Subject: Standing desk converter for existing office desks

Hello,

We sell office furniture. Many of our customers want staff to stand for part of the day but won't replace their desks. We need a standing desk converter: a unit that sits loose on an ordinary desk and lifts screens and keyboard together. We expect to sell 20,000 a year.

The screens need a surface of at least 700 x 350 mm. A 450 mm keyboard with a mouse beside it needs its own lower place, at most 40 mm above the desk when sitting and at least 280 mm when standing. People also want to prop up a tablet up to 10 mm thick. Folded, the unit may be 140 mm high. It must fit within 900 mm of width and 750 mm of desk depth, and weigh no more than 13 kg.

It carries 13 kg of screens and 2 kg at the keyboard, plus 50 N from hands on the keyboard's front edge. Those hands must not tip it, even empty and fully raised. It should stay level within 1 degree in use, hands included. Desks are tight, so it must rise straight, with no more than 10 mm of drift.

It must stop and hold at any height. Many desks have no free socket. One hand should release it with at most 60 N, and moving it, empty or full, should take at most 100 N. Allow for 5,000 trips up and down, indoors, with weekly wiping.

We want a shop price of 179 euro, which leaves about 70 euro to make it. Our own factory, which welds steel furniture, will build it. It cannot machine a frame once it is welded.

Kind regards,
Purchasing, office products

## Design

## What the loads ask

The payload is 130 N on the top and 20 N on the tray, plus 50 N of hands. The moving pieces add about 75 N, so the lift holds about 275 N. The keyboard hangs in front, so the load also tips forward. About the middle plane of the lift this is 130×53 + 20×337 + 50×457 + about 75×100 = 44 Nm. Here the screens' weight stands 15 mm in front of the board's middle.

## Rising straight without a socket

| Lift | At the brief's limits | Verdict |
|---|---|---|
| Electric columns | need mains power | out |
| Parallel swinging links | 700 mm links starting at 9° drift 85 mm over a 240 mm rise | out, 10 mm allowed |
| Scissors, 400 mm arms | with the keyboard 280 mm up, roller and pivot are only 219 mm apart | poor support for a 700 mm board |
| Scissors, 535 mm arms | 378 mm apart at 45° | chosen |

Two scissors stand side by side, joined by crossbars. Each frame pivots at the right and rolls at the left. The arms cross at their middles and the fixed pivots stand one above the other, so the top rises straight.

The arms swing from 8.7° to 45°. The top's face goes from 124 to 421 mm. The tray's face is 86 mm under the top's underside, so the keyboard goes from 26 to 323 mm. Folded, the tray sinks between the feet, with 17.5 mm free at each side.

## One spring that lifts evenly

A spring pushing a roller along its track lifts with tan(angle) of its force: 0.15 folded and 1.0 raised. That is far too uneven for a 100 N limit. I put the spring between the frames instead, from the outer frame's lower crossbar to a lug 50 mm from the crossing, at 32° to the inner arm. The ratio then stays between 0.165 and 0.21.

A ratchet would hold only in steps, and a second spring would eat into the 70 euro. One lockable gas spring does both jobs:

- **Lift:** 700 N, rising by an estimated 30 % as it closes, gives 140 to 165 N. That balances the moving pieces and about half the payload.
- **Hold:** the worst place is near the bottom, where 275 / 0.165 = 1,670 N falls on a 2,000 N lock.
- **Stroke:** the eyes stand 188 to 247 mm apart, and the spring covers 185 to 250 mm. Rubber pads on the upper tracks and sleeved pins in the lower ones stop the travel first.

## Keeping the front from dipping

The forward moment loads the front rollers and lifts the rear ones, so every track is a channel that traps its roller above and below, with 0.4 mm of play. Raised, the upper rollers carry 280 / 378 = 74 % of the load. With the inner arms 161 mm apart, the front arm takes 0.74 × (275 / 2 + 44,000 / 161), or about 300 N. That is 300 N × 189 mm = 57 Nm at the crossing, and folded gives the same. On a 15 mm square tube with a 1.5 mm wall, less the 8.2 mm hole, that is 57,000 / 292 = 195 MPa. S235 would leave too little margin, so the arms are S355.

The upper tracks are 400 mm long. They run on past the rollers to stiffen the board.

## Releasing with one hand

A paddle under the right edge pulls a Bowden cable to the spring's release head. For an estimated 225 N on the valve pin, the 4:1 lever needs 56 N in the wire. With the wire 22 mm and the fingertips 55 mm from the paddle's pivot, that is 22 N at the tip. Near the blade's middle, with cable friction, I estimate 49 N.

## Pieces and how they are made

| Pieces | Material | Process, and what it asks |
|---|---|---|
| Feet, rails | S235 tube, 15×30 and 10×25 | sawn, rails drilled for a vent; square cuts |
| Arms, crossbars | S355 tube, 15×15 and 25×15 | sawn, drilled; arms' bush seats reamed before welding |
| Tracks, brackets, hangers | DC01, 2.5 mm | progressive dies; one thickness. The paddle bracket's cable stop is bent on a brake |
| Spring lugs, ears | S235, 4 and 2 mm | pierced and blanked |
| Roller pins | C10C | cold headed |
| Axle | C45 bar, 7.94 mm, zinc plated | sawn, cross-drilled |
| Rollers | acetal | moulded; draft |
| Top, tray | melamine-faced MDF, 12 mm | routed and edge-banded; blind insert holes |
| Tablet liner | ABS | moulded; even walls |
| Paddle | PA6-GF30 | moulded; two side cores |
| Pads | rubber, 5 mm | die cut |

Boards 18 mm thick would sag less, but 0.499 m² × 6 mm at 750 kg/m³ adds 2.2 kg to the unit's 11 kg, which breaks the 13 kg limit.

Frames and pressings are powder coated, which stands up to wiping. Since no frame can be machined after welding, a jig pin lines up the crossing holes, and the bushes go in after coating. The axle runs with about 0.06 mm of clearance in 8 mm bronze bushes. A spring pin holds it in the middle crossbar.

Bought: gas spring, cable, bushes, spacers, plugs, inserts, edge bands, tray pads, stop sleeves and fasteners.

## Building it up

1. Weld and coat the base and both frames. Press in plugs and bushes.
2. Feed the outer frame's rollers into the base tracks, nest the inner frame, bolt its pivots and push in the axle.
3. Open the scissors slightly past full height and bolt in the spring, fully extended.
4. Fit the top with its brackets and paddle, then the upper tracks, and connect the cable.
5. Lower the top a little and fit the stop sleeves and pins.
6. Screw on the hangers and the tray.

## Check against the brief

| Target | Verdict |
|---|---|
| Surface 700×350 | met: the board is 800×430 mm, and 354 mm lie clear behind the tablet slot; a board 400 mm deep would leave 324 mm, 26 too few |
| Keyboard and mouse | met, narrowly: the tray is 642 mm wide in front and 546 behind, which leaves 192 to 96 mm for the mouse |
| Keyboard ≤40 and ≥280 mm | met: 26 and 323 mm |
| Tablet up to 10 mm | met: slot 16.6 mm wide |
| Folded ≤140 mm | met: 125.5 mm over the liner's lip |
| Within 900×750 mm | met: about 802 mm with the paddle pulled, 658 mm deep |
| ≤13 kg | met: 11 kg |
| 15 kg plus hands | to be tested: lock (1,670 of 2,000 N) and arms (195 of 355 MPa) have margin, but the board inserts need a pull-out test |
| No tipping at 50 N | met by estimate: about 90 N tips it empty |
| Level within 1° | missed: estimated up to 0.95° under 15 kg, but 1.4 to 2.4° with hands |
| Drift ≤10 mm | met sideways, with the pivots in line; to be worked out forwards with the deeper arms below, then tested, since play and load let the frames lean |
| Holds at any height, no socket | met: stepless gas lock |
| Release ≤60 N | to be tested: estimated 49 N |
| Moving ≤100 N | not shown: 65 to 90 N empty, 60 to 85 N full, which leaves 10 N for friction and the spring's tolerance. Both have to be worked out and tested; if they take more, the lug and spring must be changed for a more even lift |
| 5,000 trips, wiping | to be tested |
| No machining after welding | met: holes are drilled and bush seats reamed before it, and the bushes are only pressed in |
| 70 euro | not costed; served by one spring, stock tube, one board thickness and shared pads and pins. Bought parts, welding time and the dies and moulds, spread over 20,000 a year, have to be priced with the changes below before release |

Trade-offs I accept:

- The spring's force is fixed, so the empty top needs a firm push down. I accept that only if it stays within 100 N with friction.
- Tall users may want more than 421 mm.

What I don't accept is that leaning hands drop the tray's front edge by an estimated 11 to 20 mm, and that there is no finger room between the arms or under the tray as it folds. The model that follows still lacks the changes below, and all three hold up its release:

1. Close off the arms with a folding skirt between top and base. Its folded height and cost have to be worked out.
2. Keep 25 mm free for a finger under the folded tray, even with hands on it. The front edge, 481 mm ahead of the lift's middle, drops 8.4 mm at 1°, which leaves 40 − 25 − 8.4 = 6.6 mm: the 12 mm board must become folded steel sheet with no pads, flanges or screw heads below it, and whether its own sag under hands stays within that 1° must still be checked.
3. Use deeper tube for the arms, sized for under 1° with hands, and set the scissors further apart if that falls short. This costs mass and folded height.

design.py (build123d, millimetres) builds the pieces and their assembly, and ends with product, the parts list, where each made piece names the folder of its shop programs. Its other words: bodies: what moves as one, the first standing still; joins: how the copies of a body hold; joints: a tree, each at 0 in the pose drawn; after: joints that move first; holds_by: the pair that keeps a setting, or hand, or load; flexible: thin and springy; stops: copies that meet at the end of a range; loops: pins that close a linkage; couples: gears, screws, belts and cables; cables: drawn only; order: each copy with the way it comes from, and how far; show: about six seconds of the product at work; slack: loose by nature, but captive; along: threaded on before the wire is fixed; in_place: wound, tied or threaded where it sits; carries: the load of its use; yearly: how many are made in a year; spec: the ratings, loads, sizes and flows of such a product; turn: leaves its place by turning. Part 1 of 2:

FILE: design.py
"""Scissor-lift standing desk converter with a locking gas spring and a keyboard tray."""
from math import asin, atan2, cos, degrees, hypot, radians, sin, tan

from build123d import *


# Base
BASE_W, BASE_D = 620, 420
FOOT_W, FOOT_H = 15, 30
RAIL_W, RAIL_H = 10, 25
WALL, TUBE_R = 1.5, 2  # wall and corner of all tubes
VENT = 3  # in the underside of tubes that are welded shut
PLUG_HEAD, PLUG_DEEP, GRIP = 2, 13, 0.08
PAD_W, PAD_L, PAD_T, PAD_R = 14, 25, 5, 2
MID_Y, RAIL_GAP = 53, 266  # middle plane of the scissors; between the rails
FOOT_L, RAIL_L, FOOT_X = BASE_D - 2 * PLUG_HEAD, BASE_W - 2 * FOOT_W, (BASE_W - FOOT_W) / 2

# Scissors
ARM, SPAN, ARM_END = 15, 535, 9  # square tube; between its end holes; beyond them
ANGLE = 42
HIGH_ANGLE, LOW = 45, 124  # their angle fully raised; height when folded
OUTER_W, INNER_W = 210, 176  # over the two frames
PIVOT_X, PIVOT_Z = 280, 16  # the arms' lower corners pass 4 above the desk
DROP = 15  # of the upper pivots under the top
BAR_W, BAR_S = 25, 26  # crossbars: width, and their middle from the rollers
AXLE_D, AXLE_L = 7.94, 214  # 5/16 inch bright bar, a running fit in 8 mm bushes; it passes through all four arms
CROSS_PIN_D, CROSS_PIN_L, CROSS_PIN_HOLE = 3, 16, 3.3  # grips both walls of the middle crossbar, and passes freely through the axle
HOLE_5, HOLE_6, HOLE_8 = 6, 6.4, 8.4  # with room for the coat and the welding jig
PIN_HOLE = 8.2  # in the arms, for the roller pins and the axle
BUSH_BORE, BUSH_D, BUSH_L = 8, 10, 16  # one bush through both walls of an arm; its seat is reamed H7, and closes its bore to H7
SPACER_D, SPACER_L, PIVOT_HOLE = AXLE_D, 17, 5.5  # an end pivot turns on a steel spacer, which its bolt clamps in the fork
PIN_D, PIN_L, PIN_HEAD, PIN_HEAD_T = 8, 39, 12, 2.5
ROLLER_L, ROLLER_BORE, SLEEVE_D, TREAD = 24.7, 8.2, 11.8, 9.5
RIM, RIB, RIBS = 2.2, 1.6, 8  # of the upper rollers
DRAFT = 0.01  # of the rollers' bore and sleeve, and of the nipple's seat
END_PLAY, TRACK_PLAY = 0.4, 0.4  # of a roller: at each end, and between the flanges
OUTER_Y, INNER_Y = (OUTER_W - ARM) / 2, (INNER_W - ARM) / 2
LOWER_BAR_L, UPPER_BAR_L = OUTER_W - 2 * ARM, INNER_W - 2 * ARM

# Pressings. An ear is a flange's outline as corners (x, depth, radius).
PLATE_T, BEND_R = 2.5, 1.5
TRACK_L, TRACK_H, TRACK_LIP = 200, 18, 16
STOP_D, STOP_X, STOP_IN = 4, 93, 11  # holes at both ends of the lower track; the right one takes the stop pin
STOP_L, BUFFER_D, BUFFER_L = 20, 8, 12  # the pin and its rubber sleeve
UPPER_L, TRACK_FLANGE = 400, 28  # the upper tracks run on past their rollers and stiffen the top
TRACK_SCREWS, TRACK_SCREW_IN = (-150, 0, 150), 21
SEAT_L, SEAT_IN, SEAT_RIM = 31, 26, 3  # their lip widens at the ends, for the pad that lands on the outer arm
COAT = 0.1  # room for the powder
FORK_W = SPACER_L + 2 * (COAT + PLATE_T)  # over the pivot brackets
BASE_PIVOT = RAIL_L / 2 - PIVOT_X
TOP_SCREWS = (-22, 22)
LIP_EAR = [(-TRACK_L / 2, TRACK_LIP, 1), (TRACK_L / 2, TRACK_LIP, 1)]
FLANGE_EAR = [(-UPPER_L / 2, TRACK_FLANGE, 3), (UPPER_L / 2, TRACK_FLANGE, 3)]
SEAT = [(UPPER_L / 2 - SEAT_L - 10, TRACK_LIP, 3), (UPPER_L / 2 - SEAT_L, SEAT_IN, 3), (UPPER_L / 2, SEAT_IN, 3)]
SEAT_EAR = [(-x, depth, r) for x, depth, r in reversed(SEAT)] + SEAT
BASE_EAR = [(-8.5, 25, 3), (8.5, 25, 3)]
TOP_EAR = [(-30, 7, 3), (-7, 23, 8), (7, 23, 8), (30, 7, 3)]
PADDLE_FORK, TAB_X, TAB_L, TAB_R = 33, -40, 44, 2  # paddle bracket and its cable stop

# Gas spring, and its lug on the inner frame
SPRING_OUT, STROKE = 250, 65  # eye to eye, fully out; travel
BARREL_D, BARREL_FROM, BARREL_TO, ROD_D = 22, 14, 152, 10
EYE_W, EYE_D, EYE_HOLE = 10, 18, 8.1  # eyes for 8 mm pins
HEAD_W, HEAD_T, HEAD_L, HEAD_STOP = 22, 20, 32, 4  # release head and its cable stop
SOCKET_D, SOCKET_BORE, SOCKET_L = 9, 5.2, 8  # on that stop, for the end of the sheath
LEVER_AT, LEVER_ARM, VALVE_SWING = (7, -14), 28, 20  # its lever, 4 to 1
LUG_ARM, LUG_ANGLE = 50, 32
LUG_T, LUG_GAP, LUG_PLAY = 4, 21.6, 0.15  # two lugs, keyed on the middle crossbar
SPRING_Y = MID_Y - UPPER_BAR_L / 2 + LUG_T + LUG_GAP / 2  # the front lug lies flat on the inner arm
EAR_L, EAR_PIN, EAR_T, EAR_GAP = 22, 12, 2, 11.2  # ears for the lower eye, with room for the welding jig inside and out
EYE_BOLT_L, HEAD_BOLT_L, THICK_WASHER = 16, 30, 3  # shoulders; the washer that holds each nut past the undercut
EYE_ARM = SPAN / 2 - BAR_S - BAR_W / 2 - EAR_PIN  # lower eye from the crossing

# Boards, with their edge bands
TOP_W, TOP_D, TOP_T, TOP_R, BAND = 800, 430, 12, 30, 1
TOP_Y = 15  # the top's middle, so that 354 lie clear behind the tablet slot
TRAY_T = TOP_T
TRAY_DROP, TRAY_Y = 86, -134  # its face under the top; its rear corners
TRAY_PADS, TRAY_PAD_D, TRAY_PAD_H = [(-255, -130), (0, -225), (255, -130)], 20, 10  # taller than the screws' heads
TRAY_HALF = [(200, -280, 150), (250, -294, 150), (321, -294, 22), (321, -201, 80), (273, -112, 80), (273, 0, 3)]
TRAY_BACK = (0, -18, 4000)
INSERT_L, INSERT_D, INSERT_HOLE, INSERT_DEEP = 8, 10, 7.5, 9.5  # M5 inserts
SLOT_Y, SLOT_L, SLOT_W, BAY_D, BAY_Y = -137, 249, 20, 37, -9  # the cut-out; its bay from the slot's middle
LINER_LIP, LINER_T, LINER_PLAY = 3, 1.5, 0.2
LINER_DEEP = 24  # a tablet 7 thick leans 22 degrees in it
DRAIN_L, DRAIN_W, DRAIN_PITCH = 26, 9, 90  # openings in the liner's floor

# Hangers: corners (y, z, radius) from the tray's rear corners and the top's underside
HANGER_X, HANGER_FLANGE, HANGER_R = 277.5, 35, 2
TOP_SCREW_IN, TRAY_SCREW_IN = 15, 21  # from the outer face
HANGER_H = TRAY_DROP + TRAY_T + PLATE_T
HANGER_FRONT = [(-62, 0, 0), (-62, -8, 4), (-101, -55, 50), (-101, -HANGER_H, 0)]
HANGER_BACK = [(-26, -HANGER_H, 0), (-26, -50, 50), (5, -16, 20), (62, -9, 4), (62, 0, 0)]  # a tail runs back to the scissors
HANGER_WINDOWS = [[(-55, -13, 3), (-98, -66, 2), (-8, -13, 2)], [(-31, -37, 3), (-93, -74, 3), (-93, -84, 3), (-34, -84, 3)]]
HANGER_TOP_SCREWS, HANGER_TRAY_SCREWS = (-50, 0, 50), (-89, -38)

# Release
PADDLE_X, PADDLE_Y, PADDLE_SWING = 340, 40, 30
PADDLE_REACH, PADDLE_W, PADDLE_T, PADDLE_FLOOR = 55, 80, 3, -27.5
CHEEK_T, CHEEK_PLAY, CHEEK_DRAFT = 3.2, 0.6, 0.6
PADDLE_BOLT_L, WASHER_D, WASHER_T = 55, 12, 1.6  # its pin, with a washer on each cheek
PULL_ARM = 22  # from the pivot to the cable's nipple, which swings evenly about the plumb line
NIPPLE_D, NIPPLE_L, WIRE_D, WIRE_SLOT = 6, 8, 1.5, 2.5
HORN_L, HORN_H, HORN_T = 15, 12, 3  # two horns on the paddle hold the nipple
CLIP_X, CLIP_SCREW, CLIP_T = 190, 10.5, 2.4

# What follows from these
RISE, RUN = SPAN * sin(radians(ANGLE)), SPAN * cos(radians(ANGLE))
UNDER = PIVOT_Z + RISE + DROP  # the top's underside
CROSS = (PIVOT_X - RUN / 2, MID_Y, PIVOT_Z + RISE / 2)
UPPER_TRACK_Y = INNER_W / 2 + (RAIL_GAP - OUTER_W) / 2
LOW_ANGLE = degrees(asin((LOW - TOP_T - DROP - PIVOT_Z) / SPAN))
ROLLER_R = (TRACK_H - TRACK_PLAY) / 2 - PLATE_T
TRACK_X = PIVOT_X - SPAN * cos(radians(HIGH_ANGLE)) + ROLLER_R + BUFFER_D / 2 - STOP_X  # the stop buffers end the rise
LAND_X = PIVOT_X - (DROP + PAD_T + ARM / 2 / cos(radians(LOW_ANGLE))) / tan(radians(LOW_ANGLE))  # where pad and outer arm meet, folded
UPPER_X = LAND_X + SEAT_RIM - UPPER_L / 2
CHEEK_Y = PADDLE_FORK / 2 + CHEEK_PLAY + CHEEK_T / 2
WASHER_Y = CHEEK_Y + CHEEK_T / 2 + (PADDLE_FLOOR + WASHER_D / 2) * tan(radians(CHEEK_DRAFT))  # on the tapered cheek
PULL_X, PULL_Z = -PULL_ARM * sin(radians(PADDLE_SWING / 2)), -PULL_ARM * cos(radians(PADDLE_SWING / 2))
SIDES = (-1, 1)

# Screw places (x, y) under the boards
HANGER_HOLES = [(s * (HANGER_X - TOP_SCREW_IN), TRAY_Y + y) for s in SIDES for y in HANGER_TOP_SCREWS]
TRAY_HOLES = [(s * (HANGER_X - TRAY_SCREW_IN), y) for s in SIDES for y in HANGER_TRAY_SCREWS]
BRACKET_HOLES = [(PIVOT_X + x, MID_Y + s * OUTER_Y) for s in SIDES for x in TOP_SCREWS] + [(PADDLE_X + x, PADDLE_Y) for x in TOP_SCREWS]
TRACK_HOLES = [(UPPER_X + x, MID_Y + s * (UPPER_TRACK_Y - TRACK_SCREW_IN)) for s in SIDES for x in TRACK_SCREWS]
CLIP_HOLE = (CLIP_X, PADDLE_Y + CLIP_SCREW)
TOP_HOLES = HANGER_HOLES + BRACKET_HOLES + TRACK_HOLES + [CLIP_HOLE]

UP, DOWN = (Align.CENTER, Align.CENTER, Align.MIN), (Align.CENTER, Align.CENTER, Align.MAX)


def rounded(corners):
    """A closed outline from corners (x, y, radius)."""
    with BuildSketch() as outline:
        Polygon(*[(x, y) for x, y, _ in corners], align=None)
        for x, y, radius in corners:
            if radius:
                fillet(outline.vertices().sort_by_distance((x, y, 0))[0], radius)
    return outline.sketch


# Tubes: each lies along x


def tube(width, height, length, vent=False):
    with BuildPart() as part:
        with BuildSketch(Plane.YZ):
            RectangleRounded(width, height, TUBE_R)
            RectangleRounded(width - 2 * WALL, height - 2 * WALL, TUBE_R - WALL, mode=Mode.SUBTRACT)
        extrude(amount=length / 2, both=True)
        if vent:
            Cylinder(VENT / 2, height, align=DOWN, mode=Mode.SUBTRACT)
    return part.part


def make_foot():
    return tube(FOOT_W, FOOT_H, FOOT_L)


def make_rail():
    return tube(RAIL_W, RAIL_H, RAIL_L, vent=True)


def make_lower_crossbar():
    return tube(BAR_W, ARM, LOWER_BAR_L, vent=True)


def make_upper_crossbar():
    return tube(BAR_W, ARM, UPPER_BAR_L, vent=True)


def make_middle_crossbar():  # the axle runs inside it
    with BuildPart() as bar:
        add(tube(BAR_W, ARM, UPPER_BAR_L))
        Hole(CROSS_PIN_D / 2)
    return bar.part


INNER_HOLES = [(-SPAN / 2, PIN_HOLE), (0, PIN_HOLE), (SPAN / 2, BUSH_D)]  # roller pin, crossing, fixed pivot
OUTER_HOLES = [(-SPAN / 2, PIN_HOLE), (0, BUSH_D), (SPAN / 2, BUSH_D)]


def arm(holes):
    with BuildPart() as part:
        add(tube(ARM, ARM, SPAN + 2 * ARM_END))
        with BuildSketch(Plane.XZ):
            for x, d in holes:
                with Locations((x, 0)):
                    Circle(d / 2)
        extrude(amount=ARM, both=True, mode=Mode.SUBTRACT)
    return part.part


def make_inner_arm():
    return arm(INNER_HOLES)


def make_outer_arm():
    return arm(OUTER_HOLES)


def make_axle():
    with BuildPart() as axle:
        Cylinder(AXLE_D / 2, AXLE_L, rotation=(0, 90, 0))
        Hole(CROSS_PIN_HOLE / 2)
    return axle.part


# Pressings: the web's outer face lies on z = 0, and the flanges hang down from it


def channel(width, t, r, depth, length):
    with BuildPart() as part:
        with BuildSketch(Plane.YZ):
            w = width / 2
            add(rounded([(-w, -depth, 0), (t - w, -depth, 0), (t - w, -t, r), (w - t, -t, r),
                         (w - t, -depth, 0), (w, -depth, 0), (w, 0, r + t), (-w, 0, r + t)]))
        extrude(amount=length / 2, both=True)
    return part.part


def flange(ear):
    """An ear seen from the side, up to the web."""
    return rounded([(ear[0][0], 0, 0), *[(x, -depth, r) for x, depth, r in ear], (ear[-1][0], 0, 0)])


def bracket(width, t, ear, holes, hole_d):
    """A channel with two like ears, pierced in line at (x, depth)."""
    with BuildPart() as part:
        add(channel(width, t, BEND_R, max(depth for _, depth, _ in ear), 2 * ear[-1][0]))
        with BuildSketch(Plane.XZ):
            add(flange(ear))
            with Locations(*[(x, -depth) for x, depth in holes]):
                Circle(hole_d / 2, mode=Mode.SUBTRACT)
        extrude(amount=width, both=True, mode=Mode.INTERSECT)
    return part.part


def make_lower_track():
    return bracket(TRACK_H, PLATE_T, LIP_EAR, [(s * STOP_X, STOP_IN) for s in SIDES], STOP_D)


def make_base_bracket():
    return bracket(FORK_W, PLATE_T, BASE_EAR, [(0, BASE_PIVOT)], PIVOT_HOLE)


def make_top_bracket(width=FORK_W, hole_d=PIVOT_HOLE):
    with BuildPart() as part:
        add(bracket(width, PLATE_T, TOP_EAR, [(0, DROP)], hole_d))
        with Locations(*[(x, 0) for x in TOP_SCREWS]):
            Hole(HOLE_5 / 2)
    return part.part


def make_paddle_bracket():
    t, root = PLATE_T, TOP_EAR[0][0]
    with BuildPart() as part:
        add(make_top_bracket(PADDLE_FORK, HOLE_6))
        with BuildSketch(Plane.XZ):  # the cable stop
            add(rounded([(root, 0, 0), (TAB_X, 0, BEND_R + t), (TAB_X, -TAB_L, 0), (TAB_X + t, -TAB_L, 0), (TAB_X + t, -t, BEND_R), (root, -t, 0)]))
        extrude(amount=PADDLE_FORK / 2 - t - BEND_R, both=True)
        fillet(part.edges().filter_by(Axis.X).group_by(Axis.Z)[0], TAB_R)
        with BuildSketch(Plane.YZ.offset(TAB_X)):  # open to the back, so that the finished cable slips in
            with Locations((PADDLE_FORK / 4, PULL_Z - DROP)):
                SlotCenterToCenter(PADDLE_FORK / 2, HOLE_6)
        extrude(amount=t, mode=Mode.SUBTRACT)
    return part.part


def make_upper_track():
    with BuildPart() as track:
        with BuildSketch(Plane.XZ):  # the wide flange, screwed to the top
            add(flange(FLANGE_EAR))
            with Locations(*[(x, -TRACK_SCREW_IN) for x in TRACK_SCREWS]):
                Circle(HOLE_5 / 2, mode=Mode.SUBTRACT)
        extrude(amount=-DROP)
        with BuildSketch(Plane.XZ):  # the lip under the roller
            add(flange(SEAT_EAR))
        extrude(amount=DROP)
        add(channel(2 * DROP, PLATE_T, BEND_R, TRACK_FLANGE, UPPER_L), mode=Mode.INTERSECT)
    return track.part


def make_hanger(hand):
    """hand is 1 on the right and -1 on the left; y runs up from the hanger's middle."""
    def turned(corners):
        return rounded([(hand * y, z + HANGER_H / 2, r) for y, z, r in corners])

    with BuildPart() as hanger:
        with BuildSketch():
            add(turned(HANGER_FRONT + HANGER_BACK))
            for window in HANGER_WINDOWS:
                add(turned(window), mode=Mode.SUBTRACT)
        extrude(amount=-HANGER_FLANGE)
        add(channel(HANGER_H, PLATE_T, HANGER_R, HANGER_FLANGE, TOP_W), mode=Mode.INTERSECT)
        fillet(hanger.edges().filter_by(Axis.Y).group_by(Axis.Z)[0], 2 * PLATE_T)
        for s, screws, depth in ((-1, HANGER_TRAY_SCREWS, TRAY_SCREW_IN), (1, HANGER_TOP_SCREWS, TOP_SCREW_IN)):
            with Locations(*[Location((hand * y, s * HANGER_H / 2, -depth), (90, 0, 0)) for y in screws]):
                Cylinder(HOLE_5 / 2, 4 * PLATE_T, mode=Mode.SUBTRACT)
    return hanger.part


RECTANGLE = [(-1, -1), (1, -1), (1, 1), (-1, 1)]
LUG = [(-21, -22.5, 12), (LUG_ARM + 13, -12, 11), (LUG_ARM + 13, 12, 11), (-21, 22.5, 12)]
WINDOW = [Vector(x * (BAR_W / 2 + LUG_PLAY), y * (ARM / 2 + LUG_PLAY)).rotate(Axis.Z, -LUG_ANGLE) for x, y in RECTANGLE]
LUG_WINDOW = [(corner.X, corner.Y, TUBE_R) for corner in WINDOW]
EAR = [(-EAR_PIN, -ARM / 2, 1.2), (EAR_L - EAR_PIN, -ARM / 2, 3), (EAR_L - EAR_PIN, ARM / 2, 3), (-EAR_PIN, ARM / 2, 1.2)]


def plate(corners, eye_x, t, windows=()):
    """A flat plate with a hole for the gas spring's pin."""
    with BuildPart() as part:
        with BuildSketch():
            add(rounded(corners))
            with Locations((eye_x, 0)):
                Circle(HOLE_8 / 2, mode=Mode.SUBTRACT)
            for window in windows:
                add(rounded(window), mode=Mode.SUBTRACT)
        extrude(amount=t / 2, both=True)
    return part.part


def make_lug():
    return plate(LUG, LUG_ARM, LUG_T, [LUG_WINDOW])


def make_ear():
    return plate(EAR, 0, EAR_T)


# Rollers and their pin

PIN = [(0, -PIN_HEAD_T), (PIN_HEAD / 2 - 0.5, -PIN_HEAD_T), (PIN_HEAD / 2, 0.5 - PIN_HEAD_T), (PIN_HEAD / 2, 0),
       (PIN_D / 2, 0), (PIN_D / 2, PIN_L - 0.5), (PIN_D / 2 - 0.5, PIN_L), (0, PIN_L)]


def make_roller_pin():
    with BuildPart() as pin:
        with BuildSketch(Plane.XZ):
            Polygon(*PIN, align=None)
        revolve(axis=Axis.Z)
    return pin.part


def roller(r):
    """The tread stands on z = 0; the sleeve under it keeps the arm off the track."""
    sleeve, bore = ROLLER_L - TREAD, ROLLER_BORE / 2
    with BuildPart() as part:
        with BuildSketch(Plane.XZ):
            add(rounded([(bore + ROLLER_L * DRAFT, -sleeve, 0), (SLEEVE_D / 2 - sleeve * DRAFT, -sleeve, 0), (SLEEVE_D / 2, 0, 0), (r, 0, 0), (r, TREAD, BEND_R), (bore, TREAD, 0)]))
        revolve(axis=Axis.Z)
    return part.part


def make_lower_roller():
    return roller(ROLLER_R)


def make_upper_roller():
    r = DROP - TRACK_PLAY / 2 - PLATE_T
    with BuildPart() as part:
        add(roller(r))
        with BuildSketch() as pockets:  # between the ribs that carry the rim
            Circle(r - RIM)
            Circle(SLEEVE_D / 2, mode=Mode.SUBTRACT)
            with PolarLocations(r / 2, RIBS):
                Rectangle(r, RIB, mode=Mode.SUBTRACT)
            fillet(pockets.vertices(), 0.8)
        extrude(amount=TREAD - RIM, taper=1, mode=Mode.SUBTRACT)
        fillet([edge for floor in part.faces().filter_by(Axis.Z).group_by(Axis.Z)[-2] for edge in floor.edges()], 0.5)
    return part.part


# Boards: the underside lies on z = 0


def top_outline(inset=BAND):
    with BuildSketch() as outline:
        with Locations((0, TOP_Y)):
            RectangleRounded(TOP_W - 2 * inset, TOP_D - 2 * inset, TOP_R - inset)
    return outline.sketch


def tray_outline(inset=BAND):
    with BuildSketch() as outline:
        add(rounded(TRAY_HALF + [TRAY_BACK] + [(-x, y, r) for x, y, r in reversed(TRAY_HALF)]))
        if inset:
            offset(amount=-inset)
    return outline.sketch


def slot_outline(grow=0):
    """The tablet slot, with a half-round bay in front."""
    with BuildSketch() as outline:
        SlotOverall(SLOT_L + 2 * grow, SLOT_W + 2 * grow)
        with Locations((0, BAY_Y)):
            Circle(BAY_D / 2 + grow)
        Rectangle(SLOT_L + 2 * grow, 2 * BAY_D, align=(Align.CENTER, Align.MIN), mode=Mode.SUBTRACT)
        SlotOverall(SLOT_L + 2 * grow, SLOT_W + 2 * grow)
        fillet(outline.vertices().sort_by_distance((0, -BAY_D, 0))[:2], 4 - grow)
    return outline.sketch


def make_top():
    with BuildPart() as top:
        with BuildSketch():
            add(top_outline())
            with Locations((0, SLOT_Y)):
                add(slot_outline(), mode=Mode.SUBTRACT)
        extrude(amount=TOP_T)
        with Locations(*TOP_HOLES):
            Cylinder(INSERT_HOLE / 2, INSERT_DEEP, align=UP, mode=Mode.SUBTRACT)
    return top.part


def make_tray():
    with BuildPart() as tray:
        extrude(tray_outline(), amount=TRAY_T)
        with Locations(*TRAY_HOLES):
            Cylinder(INSERT_HOLE / 2, INSERT_DEEP, align=UP, mode=Mode.SUBTRACT)
    return tray.part


def band(outline, height):
    with BuildPart() as part:
        with BuildSketch():
            add(outline(0))
            add(outline(), mode=Mode.SUBTRACT)
        extrude(amount=height)
    return part.part


def make_top_band():
    return band(top_outline, TOP_T)


def make_tray_band():
    return band(tray_outline, TRAY_T)

# Mouldings and pads


def make_liner():
    """Its lip lies on z = 0."""
    with BuildPart() as liner:
        extrude(slot_outline(LINER_LIP), amount=LINER_T)
        fillet(liner.edges().group_by(Axis.Z)[-1], 0.8)
        extrude(slot_outline(-LINER_PLAY), amount=-LINER_DEEP, taper=0.5)
        fillet(liner.edges().group_by(Axis.Z)[0], 2)
        with BuildSketch(Plane.XY.offset(LINER_T)):
            add(slot_outline(-LINER_T - LINER_PLAY))
        extrude(amount=-LINER_DEEP, taper=1, mode=Mode.SUBTRACT)
        fillet(liner.faces().filter_by(Axis.Z).sort_by(Axis.Z)[1].edges(), 0.8)
        with BuildSketch():  # for charging leads
            with GridLocations(DRAIN_PITCH, 0, 3, 1):
                SlotOverall(DRAIN_L, DRAIN_W)
        extrude(amount=-LINER_DEEP, mode=Mode.SUBTRACT)
    return liner.part


def nipple_seat(length):
    """A drafted core through cheeks and horns, from the front cheek's face to y = length."""
    front = -CHEEK_Y - CHEEK_T / 2
    with BuildPart() as core:
        with Locations(Location((PULL_X, front, PULL_Z), (-90, 0, 0))):
            Cone(HOLE_6 / 2 + front * DRAFT, HOLE_6 / 2 + length * DRAFT, length - front, align=UP)
    return core.part

def make_paddle():
    """The pivot runs along y through the origin. The ends of the cheeks' top edges stop it against the board; the knee between them runs clear."""
    top, swing, w = DROP - 0.1, radians(PADDLE_SWING), CHEEK_Y + CHEEK_T / 2
    with BuildPart() as paddle:
        with BuildSketch(Plane.XY.offset(PADDLE_FLOOR)):  # two tapered cheeks
            with Locations(*[(18, s * CHEEK_Y) for s in SIDES]):
                Rectangle(64, CHEEK_T)
        extrude(amount=top - PADDLE_FLOOR, taper=CHEEK_DRAFT)
        with BuildSketch(Plane.XZ):
            knee = top * tan(swing / 2)
            add(rounded([(-14, PADDLE_FLOOR, 0), (48, PADDLE_FLOOR, 0), (knee + 18, top - 18 * tan(swing), 3), (knee, top - 0.8, top), (-13, top, 1)]))
        extrude(amount=w, both=True, mode=Mode.INTERSECT)
        with BuildSketch(Plane.XY.offset(PADDLE_FLOOR)):  # neck and finger blade
            half = [(-14, -w, 0), (18, -w, 5), (22, -PADDLE_W / 2, 8), (PADDLE_REACH, -PADDLE_W / 2, 12)]
            add(rounded(half + [(x, -y, r) for x, y, r in reversed(half)]))
        extrude(amount=-PADDLE_T)
        chamfer(paddle.edges().group_by(Axis.Z)[0], 1)
        with BuildSketch(Plane.XY.offset(PADDLE_FLOOR)):  # the wire runs between the horns
            with Locations(*[(PULL_X, s * (WIRE_SLOT + HORN_T) / 2) for s in SIDES]):
                Rectangle(HORN_L, HORN_T)
        extrude(amount=HORN_H, taper=0.6)
        with Locations((PULL_X, 0, PULL_Z)):  # and enters through a slit in the rear one
            Box(WIRE_SLOT, NIPPLE_L, HORN_H, align=(Align.CENTER, Align.MIN, Align.MIN), mode=Mode.SUBTRACT)
        Cylinder(HOLE_6 / 2, 2 * w, rotation=(90, 0, 0), mode=Mode.SUBTRACT)
        add(nipple_seat(w), mode=Mode.SUBTRACT)
    return paddle.part


PAD = [(x * PAD_W / 2, y * PAD_L / 2, PAD_R) for x, y in RECTANGLE]


def make_pad():
    with BuildPart() as pad:
        extrude(rounded(PAD), amount=PAD_T)
    return pad.part


# Bought: the locking gas spring, along z. The barrel's origin is its eye, and the rod's and lever's is the head's eye.


def make_barrel():
    r = BARREL_D / 2
    with BuildPart() as barrel:
        with BuildSketch(Plane.XZ):
            guide = BARREL_TO - 20
            floor = guide - 10 - STROKE
            add(rounded([(0, BARREL_FROM, 0), (r, BARREL_FROM, 2), (r, BARREL_TO, 2), (ROD_D / 2 + 0.05, BARREL_TO, 0),
                         (ROD_D / 2 + 0.05, guide, 0), (r - 1.5, guide, 0), (r - 1.5, floor, 0), (0, floor, 0)]))
        revolve(axis=Axis.Z)
        with BuildSketch(Plane.XZ):
            Circle(EYE_D / 2)
            Rectangle(12, BARREL_FROM, align=(Align.CENTER, Align.MIN))
            Circle(EYE_HOLE / 2, mode=Mode.SUBTRACT)
        extrude(amount=EYE_W / 2, both=True)
    return barrel.part


def make_rod():
    piston, cable = BARREL_TO - 20 - SPRING_OUT, LEVER_AT[0] - LEVER_ARM
    with BuildPart() as rod:
        with BuildSketch(Plane.XZ):  # release head with its cable stop
            w = HEAD_W / 2
            add(rounded([(cable - 5, -HEAD_L, 0), (w, -HEAD_L, 0), (w, 8, 8), (-w, 8, 8), (-w, HEAD_STOP - HEAD_L, 1), (cable - 5, HEAD_STOP - HEAD_L, 0)]))
            Circle(EYE_HOLE / 2, mode=Mode.SUBTRACT)
            with Locations(LEVER_AT):
                Circle(2.05, mode=Mode.SUBTRACT)
        extrude(amount=HEAD_T / 2, both=True)
        with Locations((0, 0, LEVER_AT[1] - 2.5)):  # the lever's window
            Box(HEAD_W + 2, 8.6, 17, mode=Mode.SUBTRACT)
        with Locations((cable, 0, -HEAD_L)):  # the sheath's socket
            Cylinder(SOCKET_D / 2, SOCKET_L, align=DOWN)
            Cylinder(SOCKET_BORE / 2, SOCKET_L, align=DOWN, mode=Mode.SUBTRACT)
        with BuildSketch(Plane.XY.offset(-HEAD_L - SOCKET_L)):  # an open slot for the wire
            with Locations((cable - 3, 0)):
                SlotCenterToCenter(6, WIRE_SLOT)
        extrude(amount=SOCKET_L + HEAD_STOP, mode=Mode.SUBTRACT)
        with Locations((0, 0, piston)):
            Cylinder(ROD_D / 2, -piston - HEAD_L, align=UP)
            Cylinder(BARREL_D / 2 - 1.55, 10, align=DOWN)
    return rod.part


def make_valve_lever():
    with BuildPart() as lever:
        with Locations((LEVER_AT[0] + 3, 0, LEVER_AT[1])):
            Box(LEVER_ARM + 7, 8, 4, align=(Align.MAX, Align.CENTER, Align.CENTER))
        with Locations(Location((LEVER_AT[0], 0, LEVER_AT[1]), (90, 0, 0))):
            Cylinder(2, HEAD_T)
    return lever.part


# Bought: the Bowden cable's fittings and the small parts


def make_adjuster():  # M6 sleeve, crimped on the sheath
    with BuildPart() as sleeve:
        Cylinder(3, 22, align=UP)
        Cylinder(4, 12, align=DOWN)
        Hole(1)
    return sleeve.part


def make_nipple():  # cast on the wire's end
    with BuildPart() as nipple:
        Cylinder(NIPPLE_D / 2, NIPPLE_L, rotation=(90, 0, 0))
        Cylinder(WIRE_D / 2, HORN_L / 2, rotation=(0, -90, 0), align=UP)
    return nipple.part


def make_clip():
    with BuildPart() as clip:
        with BuildSketch(Plane.XZ):
            with Locations((0, 3.7)):
                Circle(3.7)
            Rectangle(CLIP_SCREW + 5, CLIP_T, align=Align.MIN)
            with Locations((0, 3.7)):
                Circle(2.5, mode=Mode.SUBTRACT)
        extrude(amount=5, both=True)
        with Locations((CLIP_SCREW, 0)):
            Hole(HOLE_5 / 2)
    return clip.part


def make_plug():
    with BuildPart() as plug:
        with BuildSketch():
            RectangleRounded(FOOT_W, FOOT_H, TUBE_R)
        extrude(amount=PLUG_HEAD)
        fillet(plug.edges().group_by(Axis.Z)[-1], 0.6)
        with BuildSketch():
            RectangleRounded(FOOT_W - 2 * WALL + GRIP, FOOT_H - 2 * WALL + GRIP, TUBE_R - WALL)
            Rectangle(FOOT_W - 4 * WALL, FOOT_H - 4 * WALL, mode=Mode.SUBTRACT)
        extrude(amount=-PLUG_DEEP)
    return plug.part


def make_tray_pad():
    with BuildPart() as pad:
        Cone(0.42 * TRAY_PAD_D, TRAY_PAD_D / 2, TRAY_PAD_H, align=DOWN)
    return pad.part


def make_insert():  # cuts its own thread in the board, and holds about 600 N
    with BuildPart() as insert:
        Cylinder(INSERT_D / 2, INSERT_L, align=UP)
        Hole(2.5)
        with BuildSketch():
            RegularPolygon(2.6, 6, major_radius=False)
        extrude(amount=2.5, mode=Mode.SUBTRACT)
    return insert.part


def make_spring_pin(d, length):  # ISO 8752
    with BuildPart() as pin:
        Cylinder(d / 2, length)
        Hole(0.3 * d)
        Box(d, 0.5, length, align=(Align.MIN, Align.CENTER, Align.CENTER), mode=Mode.SUBTRACT)
    return pin.part


def ring(bore, outside, length):
    with BuildPart() as part:
        Cylinder(outside / 2, length, align=UP)
        Hole(bore / 2)
    return part.part


def make_button_screw(d, length):  # ISO 7380
    with BuildPart() as screw:
        with BuildSketch(Plane.XZ):
            with BuildLine():
                Polyline((0.35 * d, 0.55 * d), (0, 0.55 * d), (0, -length), (d / 2, -length), (d / 2, 0), (0.875 * d, 0), (0.875 * d, 0.08 * d))
                RadiusArc((0.875 * d, 0.08 * d), (0.35 * d, 0.55 * d), -d)
            make_face()
        revolve(axis=Axis.Z)
        with BuildSketch(Plane.XY.offset(0.55 * d)):
            RegularPolygon((d + 2) / 4, 6, major_radius=False)
        extrude(amount=-0.35 * d, mode=Mode.SUBTRACT)
    return screw.part


def make_pan_screw(d, length, head, height):  # ISO 7045
    with BuildPart() as screw:
        Cylinder(head / 2, height, align=UP)
        fillet(screw.edges().group_by(Axis.Z)[-1], 0.55 * height)
        Cylinder(d / 2, length, align=DOWN)
        with Locations((0, 0, height)):
            for turn in (0, 90):
                Box(d, 1, height, rotation=(0, 0, turn), mode=Mode.SUBTRACT)
    return screw.part


SHOULDER_D, THREAD_D, THREAD_L, NECK_D, NECK_L, CAP_D, CAP_H = 8, 6, 11, 4.6, 2.6, 13, 5.5  # ISO 7379


def make_shoulder_screw(length):
    """The shoulder's end lies on z = 0."""
    with BuildPart() as screw:
        with BuildSketch(Plane.XZ):
            Polygon((0, -THREAD_L), (THREAD_D / 2, -THREAD_L), (THREAD_D / 2, -NECK_L), (NECK_D / 2, -NECK_L), (NECK_D / 2, 0), (SHOULDER_D / 2, 0),
                    (SHOULDER_D / 2, length), (CAP_D / 2, length), (CAP_D / 2, length + CAP_H), (0, length + CAP_H), align=None)
        revolve(axis=Axis.Z)
        with BuildSketch(Plane.XY.offset(length + CAP_H)):
            RegularPolygon(2, 6, major_radius=False)
        extrude(amount=-3.3, mode=Mode.SUBTRACT)
    return screw.part


def make_nut(d, flats, height, collar=0):  # ISO 4035; with a nylon collar, ISO 7040
    with BuildPart() as nut:
        with BuildSketch():
            RegularPolygon(flats / 2, 6, major_radius=False, rotation=30)
        extrude(amount=height)
        Cylinder(0.46 * flats, height + collar, align=UP)
        Hole(d / 2)
    return nut.part


# Where things stand


def facing(s, x, y, z):
    """A place whose z axis points to the front (s = -1) or to the back (s = 1)."""
    return Location((x, y, z), (-90 * s, 0, 0))


def under(x, y, z):
    """A place whose z axis points down."""
    return Location((x, y, z), (180, 0, 0))


def point(place):
    return list(place.position)


INNER, OUTER = Location(CROSS, (0, ANGLE, 0)), Location(CROSS, (0, -ANGLE, 0))  # the rollers are at each frame's -x end
LUGS = INNER * Location((0, SPRING_Y - MID_Y, 0), (0, 180 + LUG_ANGLE, 0))
LOW_EYE, HIGH_EYE = point(OUTER * Pos(-EYE_ARM, SPRING_Y - MID_Y)), point(LUGS * Pos(LUG_ARM, 0))
SPRING_L = hypot(HIGH_EYE[0] - LOW_EYE[0], HIGH_EYE[2] - LOW_EYE[2])
SPRING_LEAN = atan2(HIGH_EYE[0] - LOW_EYE[0], HIGH_EYE[2] - LOW_EYE[2])
BARREL = Location(LOW_EYE, (0, degrees(SPRING_LEAN), 0))
HEAD = BARREL * Pos(0, 0, SPRING_L)
PADDLE = Pos(PADDLE_X, PADDLE_Y, UNDER - DROP)
STOP = Location((PADDLE_X + TAB_X, PADDLE_Y, UNDER - DROP + PULL_Z), (0, 90, 0))
TRAY = Pos(0, TRAY_Y, UNDER - TRAY_DROP - TRAY_T)
PIVOTS = [(PIVOT_X, MID_Y + s * y, z, s) for y, z in ((INNER_Y, PIVOT_Z), (OUTER_Y, UNDER - DROP)) for s in SIDES]
STOPS = [Pos(TRACK_X + STOP_X, MID_Y + s * (RAIL_GAP / 2 - STOP_IN), PIVOT_Z) for s in SIDES]
SHOULDER_ENDS = [BARREL * facing(-1, 0, EAR_GAP / 2 + EAR_T - EYE_BOLT_L, 0), HEAD * facing(-1, 0, LUG_GAP / 2 + LUG_T - HEAD_BOLT_L, 0)]
NIPPLE = PADDLE * Pos(PULL_X, 0, PULL_Z)
ROLLERS = [(frame, s, s * w / 2) for frame, w in ((OUTER, OUTER_W), (INNER, INNER_W)) for s in SIDES]
ROLLER_AT = [frame * facing(s, -SPAN / 2, y + s * (ROLLER_L - TREAD + END_PLAY), 0) for frame, s, y in ROLLERS]

if __name__ == "__main__":
    foot, rail, plug, pad, pin, lug = make_foot(), make_rail(), make_plug(), make_pad(), make_roller_pin(), make_lug()
    bush, insert, screw = ring(BUSH_BORE, BUSH_D, BUSH_L), make_insert(), make_pan_screw(5, 10, 9.5, 3.7)
    nut_5, nut_6 = make_nut(5, 8, 4.7, 1.5), make_nut(6, 10, 5.2, 1.8)
    assembly = Compound(children=[
        *[Location((s * FOOT_X, 0, PAD_T + FOOT_H / 2), (0, 0, 90)) * foot for s in SIDES],  # Foot
        *[Pos(0, MID_Y + s * (RAIL_GAP + RAIL_W) / 2, PAD_T + RAIL_H / 2) * rail for s in SIDES],  # Rail
        *[facing(s, TRACK_X, MID_Y + s * RAIL_GAP / 2, PIVOT_Z) * make_lower_track() for s in SIDES],  # Lower track
        *[place * make_spring_pin(STOP_D, STOP_L) for place in STOPS],  # Stop pin
        *[place * Pos(0, 0, -BUFFER_L / 2) * ring(STOP_D, BUFFER_D, BUFFER_L) for place in STOPS],  # Stop buffer
        *[Location((RAIL_L / 2, MID_Y + s * INNER_Y, PIVOT_Z), (0, 90, 0)) * make_base_bracket() for s in SIDES],  # Base bracket
        *[facing(s, x * FOOT_X, s * FOOT_L / 2, PAD_T + FOOT_H / 2) * plug for s in SIDES for x in SIDES],  # Plug
        *[Pos(x * FOOT_X, s * (FOOT_L - PAD_L) / 2) * pad for s in SIDES for x in SIDES],  # Pad
        *[OUTER * Pos(0, s * OUTER_Y) * make_outer_arm() for s in SIDES],  # Outer arm
        *[INNER * Pos(0, s * INNER_Y) * make_inner_arm() for s in SIDES],  # Inner arm
        OUTER * Location((BAR_S - SPAN / 2, 0, 0), (0, 0, 90)) * make_lower_crossbar(),  # Lower crossbar-1
        INNER * Location((BAR_S - SPAN / 2, 0, 0), (0, 0, 90)) * make_upper_crossbar(),  # Upper crossbar-1
        INNER * Rot(0, 0, 90) * make_middle_crossbar(),  # Middle crossbar-1
        INNER * Rot(0, 0, 90) * make_axle(),  # Axle-1
        INNER * make_spring_pin(CROSS_PIN_D, CROSS_PIN_L),  # Axle pin-1
        *[OUTER * facing(1, -EYE_ARM, SPRING_Y - MID_Y + s * (EAR_GAP + EAR_T) / 2, 0) * make_ear() for s in SIDES],  # Ear
        *[LUGS * facing(1, 0, s * (LUG_GAP + LUG_T) / 2, 0) * lug for s in SIDES],  # Lug
        *[frame * facing(s, -SPAN / 2, y - s * ARM, 0) * pin for frame, s, y in ROLLERS],  # Roller pin
        *[place * make_lower_roller() for place in ROLLER_AT[:2]],  # Lower roller
        *[place * make_upper_roller() for place in ROLLER_AT[2:]],  # Upper roller
        *[facing(s, x, y - s * BUSH_L / 2, z) * bush for x, y, z, s in PIVOTS],  # Bush
        *[OUTER * facing(s, 0, s * LOWER_BAR_L / 2, 0) * bush for s in SIDES],  # Bush
        *[INNER * facing(s, 0, s * (INNER_W / 2 + 2 * COAT), 0) * ring(8.4, 16, 1.6) for s in SIDES],  # Crossing washer
        *[facing(s, x, y - s * SPACER_L / 2, z) * ring(5.3, SPACER_D, SPACER_L) for x, y, z, s in PIVOTS],  # Pivot spacer
        *[facing(-s, x, y - s * FORK_W / 2, z) * make_pan_screw(5, 35, 9.5, 3.7) for x, y, z, s in PIVOTS],  # Pivot bolt
        *[facing(s, x, y + s * FORK_W / 2, z) * ring(5.3, 10, 1) for x, y, z, s in PIVOTS],  # Pivot washer
        *[facing(s, x, y + s * (FORK_W / 2 + 1), z) * nut_5 for x, y, z, s in PIVOTS],  # Pivot nut
        BARREL * make_barrel(),  # Gas spring barrel-1
        HEAD * make_rod(),  # Gas spring rod-1
        HEAD * make_valve_lever(),  # Gas spring lever-1
        SHOULDER_ENDS[0] * Rot(180, 0, 0) * make_shoulder_screw(EYE_BOLT_L),  # Eye bolt-1
        SHOULDER_ENDS[1] * Rot(180, 0, 0) * make_shoulder_screw(HEAD_BOLT_L),  # Head bolt-1
        *[place * ring(6.4, 12, THICK_WASHER) for place in SHOULDER_ENDS],  # Thick washer
        *[place * Pos(0, 0, THICK_WASHER) * nut_6 for place in SHOULDER_ENDS],  # Locknut
        Pos(0, 0, UNDER) * make_top(),  # Top-1
        Pos(0, 0, UNDER) * make_top_band(),  # Top band-1
        Pos(0, SLOT_Y, UNDER + TOP_T) * make_liner(),  # Liner-1
        TRAY * make_tray(),  # Tray-1
        TRAY * make_tray_band(),  # Tray band-1
        *[TRAY * Pos(x, y) * make_tray_pad() for x, y in TRAY_PADS],  # Tray pad
        Location((-HANGER_X, TRAY_Y, UNDER - HANGER_H / 2), (90, -90, 0)) * make_hanger(-1),  # Left hanger-1
        Location((HANGER_X, TRAY_Y, UNDER - HANGER_H / 2), (90, 90, 0)) * make_hanger(1),  # Right hanger-1
        *[Pos(PIVOT_X, MID_Y + s * OUTER_Y, UNDER) * make_top_bracket() for s in SIDES],  # Top bracket
        *[Location((UPPER_X, MID_Y + s * UPPER_TRACK_Y, UNDER - DROP), (90, 90 + 90 * s, 0)) * make_upper_track() for s in SIDES],  # Upper track
        *[under(LAND_X - PAD_L / 2, MID_Y + s * OUTER_Y, UNDER - 2 * DROP) * Rot(0, 0, 90) * pad for s in SIDES],  # Pad
        *[Pos(x, y, UNDER) * insert for x, y in TOP_HOLES],  # Insert
        *[TRAY * Pos(x, y) * insert for x, y in TRAY_HOLES],  # Insert
        *[under(x, y, UNDER - PLATE_T) * screw for x, y in HANGER_HOLES + BRACKET_HOLES + TRACK_HOLES],  # Screw
        *[TRAY * under(x, y, -PLATE_T) * screw for x, y in TRAY_HOLES],  # Screw
        PADDLE * Pos(0, 0, DROP) * make_paddle_bracket(),  # Paddle bracket-1
        PADDLE * make_paddle(),  # Paddle-1
        *[PADDLE * facing(s, 0, s * WASHER_Y, 0) * ring(6.4, WASHER_D, WASHER_T) for s in SIDES],  # Paddle washer
        PADDLE * facing(-1, 0, -WASHER_Y - WASHER_T, 0) * make_button_screw(6, PADDLE_BOLT_L),  # Paddle bolt-1
        PADDLE * facing(1, 0, WASHER_Y + WASHER_T, 0) * nut_6,  # Locknut-3
        NIPPLE * make_nipple(),  # Cable nipple-1
        STOP * Pos(0, 0, -12) * make_adjuster(),  # Cable adjuster-1
        *[STOP * Pos(0, 0, z) * make_nut(6, 10, 3) for z in (-3, PLATE_T)],  # Adjuster nut
        under(CLIP_X, PADDLE_Y, UNDER) * Rot(0, 0, -90) * make_clip(),  # Cable clip-1
        under(*CLIP_HOLE, UNDER - CLIP_T) * screw,  # Screw-23
    ])


def copies(name, last, first=1):
    return [f"{name}-{n}" for n in range(first, last + 1)]


def made(material, finish, *names):
    return {name: {"folder": name.lower().replace(" ", "_"), "material": material, "finish": finish} for name in names}

def shoulder_screw(length, grams):  # black oxide and oiled, since plating would embrittle it
    return {"bought": f"shoulder screw {SHOULDER_D} x {length}, M{THREAD_D}, ISO 7379, 12.9", "material": "alloy steel 12.9", "finish": "blackened steel", "grams": grams,
            "threads": [{"male": True, "d": THREAD_D, "pitch": 1, "from": [0, 0, -NECK_L], "to": [0, 0, -THREAD_L]}]}


def put(names, way, travel=60):
    return {"put": [names] if isinstance(names, str) else names, "from": way, "travel": travel}


def along(place, way):
    """A direction of a place, in the product's frame."""
    return list((place * Pos(way)).position - place.position)


X, Y, Z, NX, NY, NZ = [1, 0, 0], [0, 1, 0], [0, 0, 1], [-1, 0, 0], [0, -1, 0], [0, 0, -1]
WHITE, WOOD = "white paint", "#e9a968 beech"
# With its gas's rise in pressure, the spring lifts the top with 140 to 165 N: the moving pieces (75 N) and half the rated load.
# Locked at full height under 15 kg and 50 N of hands, it bears 1400 N of its 2000.
SPRING = f"lockable gas spring 10/22, stroke {STROKE}, length {SPRING_OUT}, cable release head with sheath socket, 700 N, locks 2000 N"
LOCK = ["Gas spring barrel-1", "Gas spring rod-1"]
CABLE_X = LEVER_AT[0] - LEVER_ARM

# The sheath is held by the head's socket, the clip and the adjuster. Its loop hangs free, and is led by the bodies nearest to it
SHEATH = [*[["rod", point(HEAD * Pos(CABLE_X, 0, -HEAD_L - z)), along(HEAD, NZ)] for z in (0, SOCKET_L)],
          ["inner frame", [-18, 10, 216], [-1, 0.5, 1]],
          ["inner frame", [-3, 20, 275], [0.5, 0, 1]],
          ["top", [95, 25, 356], [1, 0, 0.45]],
          ["top", [CLIP_X, PADDLE_Y, UNDER - 3.7], X],
          ["top", point(STOP * Pos(0, 0, -24)), X]]
ARMS = copies("Outer arm", 2) + copies("Inner arm", 2)
ROLLER_NAMES = ["Lower roller-1", "Lower roller-2", "Upper roller-1", "Upper roller-2"]

product = {
    "name": "Standing desk converter",
    "yearly": 20000,
    "pieces": {
        **made("mild steel S235", WHITE, "Foot", "Rail", "Lug", "Ear"),
        **made("structural steel S355", WHITE, "Outer arm", "Inner arm", "Lower crossbar", "Middle crossbar", "Upper crossbar"),
        **made("steel C45", "zinc steel", "Axle"),
        **made("steel DC01", WHITE, "Lower track", "Upper track", "Base bracket", "Top bracket", "Paddle bracket", "Left hanger", "Right hanger"),
        **made("cold-heading steel C10C", WHITE, "Roller pin"),
        **made("acetal (POM)", "black plastic", "Lower roller", "Upper roller"),
        **made("MDF", WOOD, "Top", "Tray"),
        **made("ABS", "white plastic", "Liner"),
        **made("PA6-GF30", "black plastic", "Paddle"),
        **made("rubber", "black rubber", "Pad"),
        "Top band": {"bought": "ABS edge band 12 x 1, wood grain, 2.5 m", "material": "ABS", "finish": WOOD, "flexible": True, "grams": 30},
        "Tray band": {"bought": "ABS edge band 12 x 1, wood grain, 1.8 m", "material": "ABS", "finish": WOOD, "flexible": True, "grams": 23},
        "Gas spring barrel": {"bought": SPRING, "material": "steel, painted", "finish": "black paint", "grams": 190},
        "Gas spring rod": {"bought": SPRING, "material": "steel rod, zinc die-cast head", "finish": "zinc steel", "grams": 140},
        "Gas spring lever": {"bought": SPRING, "material": "zinc steel", "finish": "zinc steel", "grams": 8},
        "Cable adjuster": {"bought": "Bowden cable adjuster M6 x 22", "material": "steel", "finish": "zinc steel", "grams": 8,
                           "threads": [{"male": True, "d": 6, "pitch": 1, "from": [0, 0, 0], "to": [0, 0, 22]}]},
        "Cable nipple": {"bought": f"Bowden cable barrel nipple {NIPPLE_D} x {NIPPLE_L}, cast on a {WIRE_D} wire", "material": "zinc alloy", "finish": "zinc", "grams": 1.5},
        "Cable clip": {"bought": "nylon P-clip 5 mm, 10 wide, M5, black", "material": "pa6", "finish": "black plastic", "grams": 0.6, "flexible": True},
        "Plug": {"bought": "tube end plug for tube 30 x 15 x 1-2", "material": "polyethylene", "finish": "white plastic", "grams": 2},
        "Tray pad": {"bought": f"FOOT {TRAY_PAD_D}x{TRAY_PAD_H}"},
        "Stop buffer": {"bought": "rubber sleeve 4 x 8 x 12, NBR", "material": "rubber", "finish": "black rubber", "grams": 0.6},
        "Insert": {"bought": "threaded insert for wood M5 x 8, hexagon socket 5, flush", "material": "zinc alloy", "finish": "zinc", "grams": 0.8,
                   "threads": [{"male": False, "d": 5, "pitch": 0.8, "from": [0, 0, 2.5], "to": [0, 0, INSERT_L]},
                               {"male": True, "d": INSERT_D, "pitch": -3, "from": [0, 0, 0], "to": [0, 0, INSERT_L]}]},
        "Bush": {"bought": f"sintered bronze bush 8 x {BUSH_D} x {BUSH_L}", "material": "sintered bronze SINT-A50, oil-soaked", "finish": "bronze", "grams": 3},
        "Pivot spacer": {"bought": f"steel round spacer M5 x {SPACER_L}, plain, outside {SPACER_D} (5/16 inch, h9)", "material": "steel", "finish": "zinc steel", "grams": 3.8},
        "Eye bolt": shoulder_screw(EYE_BOLT_L, 13),  # nut and washer of these two seat on the shoulder, and leave the joint free
        "Head bolt": shoulder_screw(HEAD_BOLT_L, 19),
        "Thick washer": {"bought": f"thick washer M6, 6.4 x 12 x {THICK_WASHER}", "material": "steel", "finish": "zinc steel", "grams": 1.9},
        "Axle pin": {"bought": f"slotted spring pin ISO 8752 {CROSS_PIN_D} x {CROSS_PIN_L}, heavy duty", "material": "spring steel", "finish": "blackened steel", "grams": 0.5},
        "Stop pin": {"bought": f"slotted spring pin ISO 8752 {STOP_D} x {STOP_L}, heavy duty", "material": "spring steel", "finish": "blackened steel", "grams": 1.2},
        "Paddle bolt": {"bought": f"ISO7380 M6x{PADDLE_BOLT_L}", "finish": "zinc steel"},  # a pin: its locknut is only run up to the washer
        "Paddle washer": {"bought": "ISO7089 M6"},
        "Pivot bolt": {"bought": "ISO7045 M5x35"},
        "Pivot washer": {"bought": "ISO7089 M5"},
        "Crossing washer": {"bought": "NYLON M8"},
        "Pivot nut": {"bought": "ISO7040 M5"},
        "Locknut": {"bought": "ISO7040 M6"},
        "Adjuster nut": {"bought": "ISO4035 M6"},
        "Screw": {"bought": "ISO7045 M5x10"},
    },
    "bodies": {
        "base": ["Foot-1"],
        "inner frame": [*copies("Inner arm", 2), "Middle crossbar-1", "Upper crossbar-1", "Axle-1", "Axle pin-1", *copies("Roller pin", 4, 3),
                        *copies("Lug", 2), *copies("Bush", 2), *copies("Crossing washer", 2), "Head bolt-1", "Thick washer-2", "Locknut-2"],
        "outer frame": [*copies("Outer arm", 2), "Lower crossbar-1", *copies("Ear", 2), *copies("Roller pin", 2), *copies("Bush", 6, 3),
                        "Eye bolt-1", "Thick washer-1", "Locknut-1"],
        "top": ["Top-1", "Top band-1", "Liner-1", "Tray-1", "Tray band-1", "Left hanger-1", "Right hanger-1", "Paddle bracket-1",
                "Cable adjuster-1", "Cable clip-1", *copies("Top bracket", 2), *copies("Upper track", 2), *copies("Pad", 6, 5),
                *copies("Insert", 23), *copies("Screw", 23), *copies("Tray pad", 3), *copies("Adjuster nut", 2),
                *[name for part in ("spacer", "bolt", "washer", "nut") for name in copies(f"Pivot {part}", 4, 3)]],
        "barrel": ["Gas spring barrel-1"],
        "rod": ["Gas spring rod-1"],
        "valve lever": ["Gas spring lever-1"],
        "paddle": ["Paddle-1", "Paddle bolt-1", *copies("Paddle washer", 2), "Locknut-3"],
        "nipple": ["Cable nipple-1"],
        **{name.lower(): [name] for name in ROLLER_NAMES},
    },
    "joins": [
        # MIG welds
        *[[rail, foot, "weld"] for rail in copies("Rail", 2) for foot in copies("Foot", 2)],
        *[[f"Lower track-{n}", f"Rail-{n}", "weld"] for n in (1, 2)],
        *[[name, "Foot-2", "weld"] for name in copies("Base bracket", 2)],
        *[["Lower crossbar-1", name, "weld"] for name in copies("Outer arm", 2) + copies("Ear", 2)],
        *[["Upper crossbar-1", name, "weld"] for name in copies("Inner arm", 2)],
        ["Lug-1", "Inner arm-1", "weld"],  # along both edges of the arm
        *[["Middle crossbar-1", name, "weld"] for name in ("Lug-1", "Lug-2", "Inner arm-2")],  # all round, each from its open side
        *[[f"Roller pin-{n + 1}", name, "weld"] for n, name in enumerate(ARMS)],
        # After coating
        *[[f"Plug-{n + 1}", f"Foot-{n % 2 + 1}", "press"] for n in range(4)],
        *[[f"Pad-{n + 1}", f"Foot-{n % 2 + 1}", "glue"] for n in range(4)],
        *[[f"Pad-{n + 4}", f"Upper track-{n}", "glue"] for n in (1, 2)],
        *[[name, "Tray-1", "glue"] for name in copies("Tray pad", 3)],
        *[[f"Bush-{n + 1}", name, "press"] for n, name in enumerate(ARMS[2:] + 2 * ARMS[:2])],
        ["Axle pin-1", "Middle crossbar-1", "press"],  # on a hollow anvil under the crossbar
        *[[f"Stop pin-{n}", f"Lower track-{n}", "press"] for n in (1, 2)],
        # Hot-melt glue
        ["Top band-1", "Top-1", "glue"], ["Tray band-1", "Tray-1", "glue"], ["Liner-1", "Top-1", "glue"],
    ],
    "joints": [
        {"name": "lift", "type": "hinge", "on": "base", "moves": "inner frame", "at": [PIVOT_X, MID_Y, PIVOT_Z], "axis": Y,
         "range": [LOW_ANGLE - ANGLE, HIGH_ANGLE - ANGLE], "after": {"paddle": PADDLE_SWING}, "holds_by": LOCK},
        {"name": "crossing", "type": "hinge", "on": "inner frame", "moves": "outer frame", "at": CROSS, "axis": Y},
        {"name": "top pivot", "type": "hinge", "on": "outer frame", "moves": "top", "at": [PIVOT_X, MID_Y, UNDER - DROP], "axis": Y},
        {"name": "spring eye", "type": "hinge", "on": "outer frame", "moves": "barrel", "at": LOW_EYE, "axis": Y},
        {"name": "spring", "type": "slide", "on": "barrel", "moves": "rod", "at": HIGH_EYE, "axis": along(BARREL, Z),
         "range": [SPRING_OUT - STROKE - SPRING_L, SPRING_OUT - SPRING_L], "holds_by": LOCK},
        {"name": "valve", "type": "hinge", "on": "rod", "moves": "valve lever", "at": point(HEAD * Pos(LEVER_AT[0], 0, LEVER_AT[1])), "axis": NY,
         "range": [0, VALVE_SWING]},
        # The gas shuts the valve, and so draws the paddle back through the cable
        {"name": "paddle", "type": "hinge", "on": "top", "moves": "paddle", "at": point(PADDLE), "axis": NY, "range": [0, PADDLE_SWING], "holds_by": "hand"},
        {"name": "nipple", "type": "hinge", "on": "paddle", "moves": "nipple", "at": point(NIPPLE), "axis": Y, "slack": True},  # the wire keeps it in line
        *[{"name": name.lower(), "type": "hinge", "on": "outer frame" if "Lower" in name else "inner frame", "moves": name.lower(),
           "at": point(place), "axis": Y} for name, place in zip(ROLLER_NAMES, ROLLER_AT)],
    ],
    "loops": [
        *[{"between": ["base" if "Lower" in name else "top", name.lower()], "type": "slot", "at": point(place), "axis": Y, "along": X}
          for name, place in zip(ROLLER_NAMES, ROLLER_AT)],
        {"between": ["rod", "inner frame"], "at": HIGH_EYE, "axis": Y},
    ],
    # The paddle draws 11.4 of wire: the lever takes 9.8, and slack and stretch the rest
    "couples": [{"follows": "valve", "drive": "paddle", "ratio": VALVE_SWING / PADDLE_SWING, "cable": True}],
    "stops": [
        {"joint": "lift", "at": LOW_ANGLE - ANGLE, "between": ["Outer arm-1", "Pad-5"]},
        {"joint": "lift", "at": HIGH_ANGLE - ANGLE, "between": ["Lower roller-1", "Stop buffer-1"]},
        *[{"joint": "paddle", "at": angle, "between": ["Paddle-1", "Top-1"]} for angle in (0, PADDLE_SWING)],
    ],
    "cables": [  # the Bowden cable: its sheath, and the wire in it
        {"d": 5, "finish": "black plastic", "through": SHEATH},
        {"d": WIRE_D, "finish": "steel", "through": [["valve lever", point(HEAD * Pos(CABLE_X, 0, LEVER_AT[1])), along(HEAD, NZ)], *SHEATH,
                                                  ["paddle", point(NIPPLE * Pos(-HORN_L / 2, 0)), X]]},
    ],
    "order": [  # each frame is coated after its last weld; the edge bander rolls the bands on
        put("Foot-2", Z), put(copies("Base bracket", 2), NX),
        {"group": "front rail", "steps": [put("Rail-1", Z), put("Lower track-1", Y)]}, put("@front rail", NX),
        {"group": "rear rail", "steps": [put("Rail-2", Z), put("Lower track-2", NY)]}, put("@rear rail", NX),
        put("Foot-1", NX), put(copies("Plug", 2), NY), put(copies("Plug", 4, 3), Y), put(copies("Pad", 4), NZ),
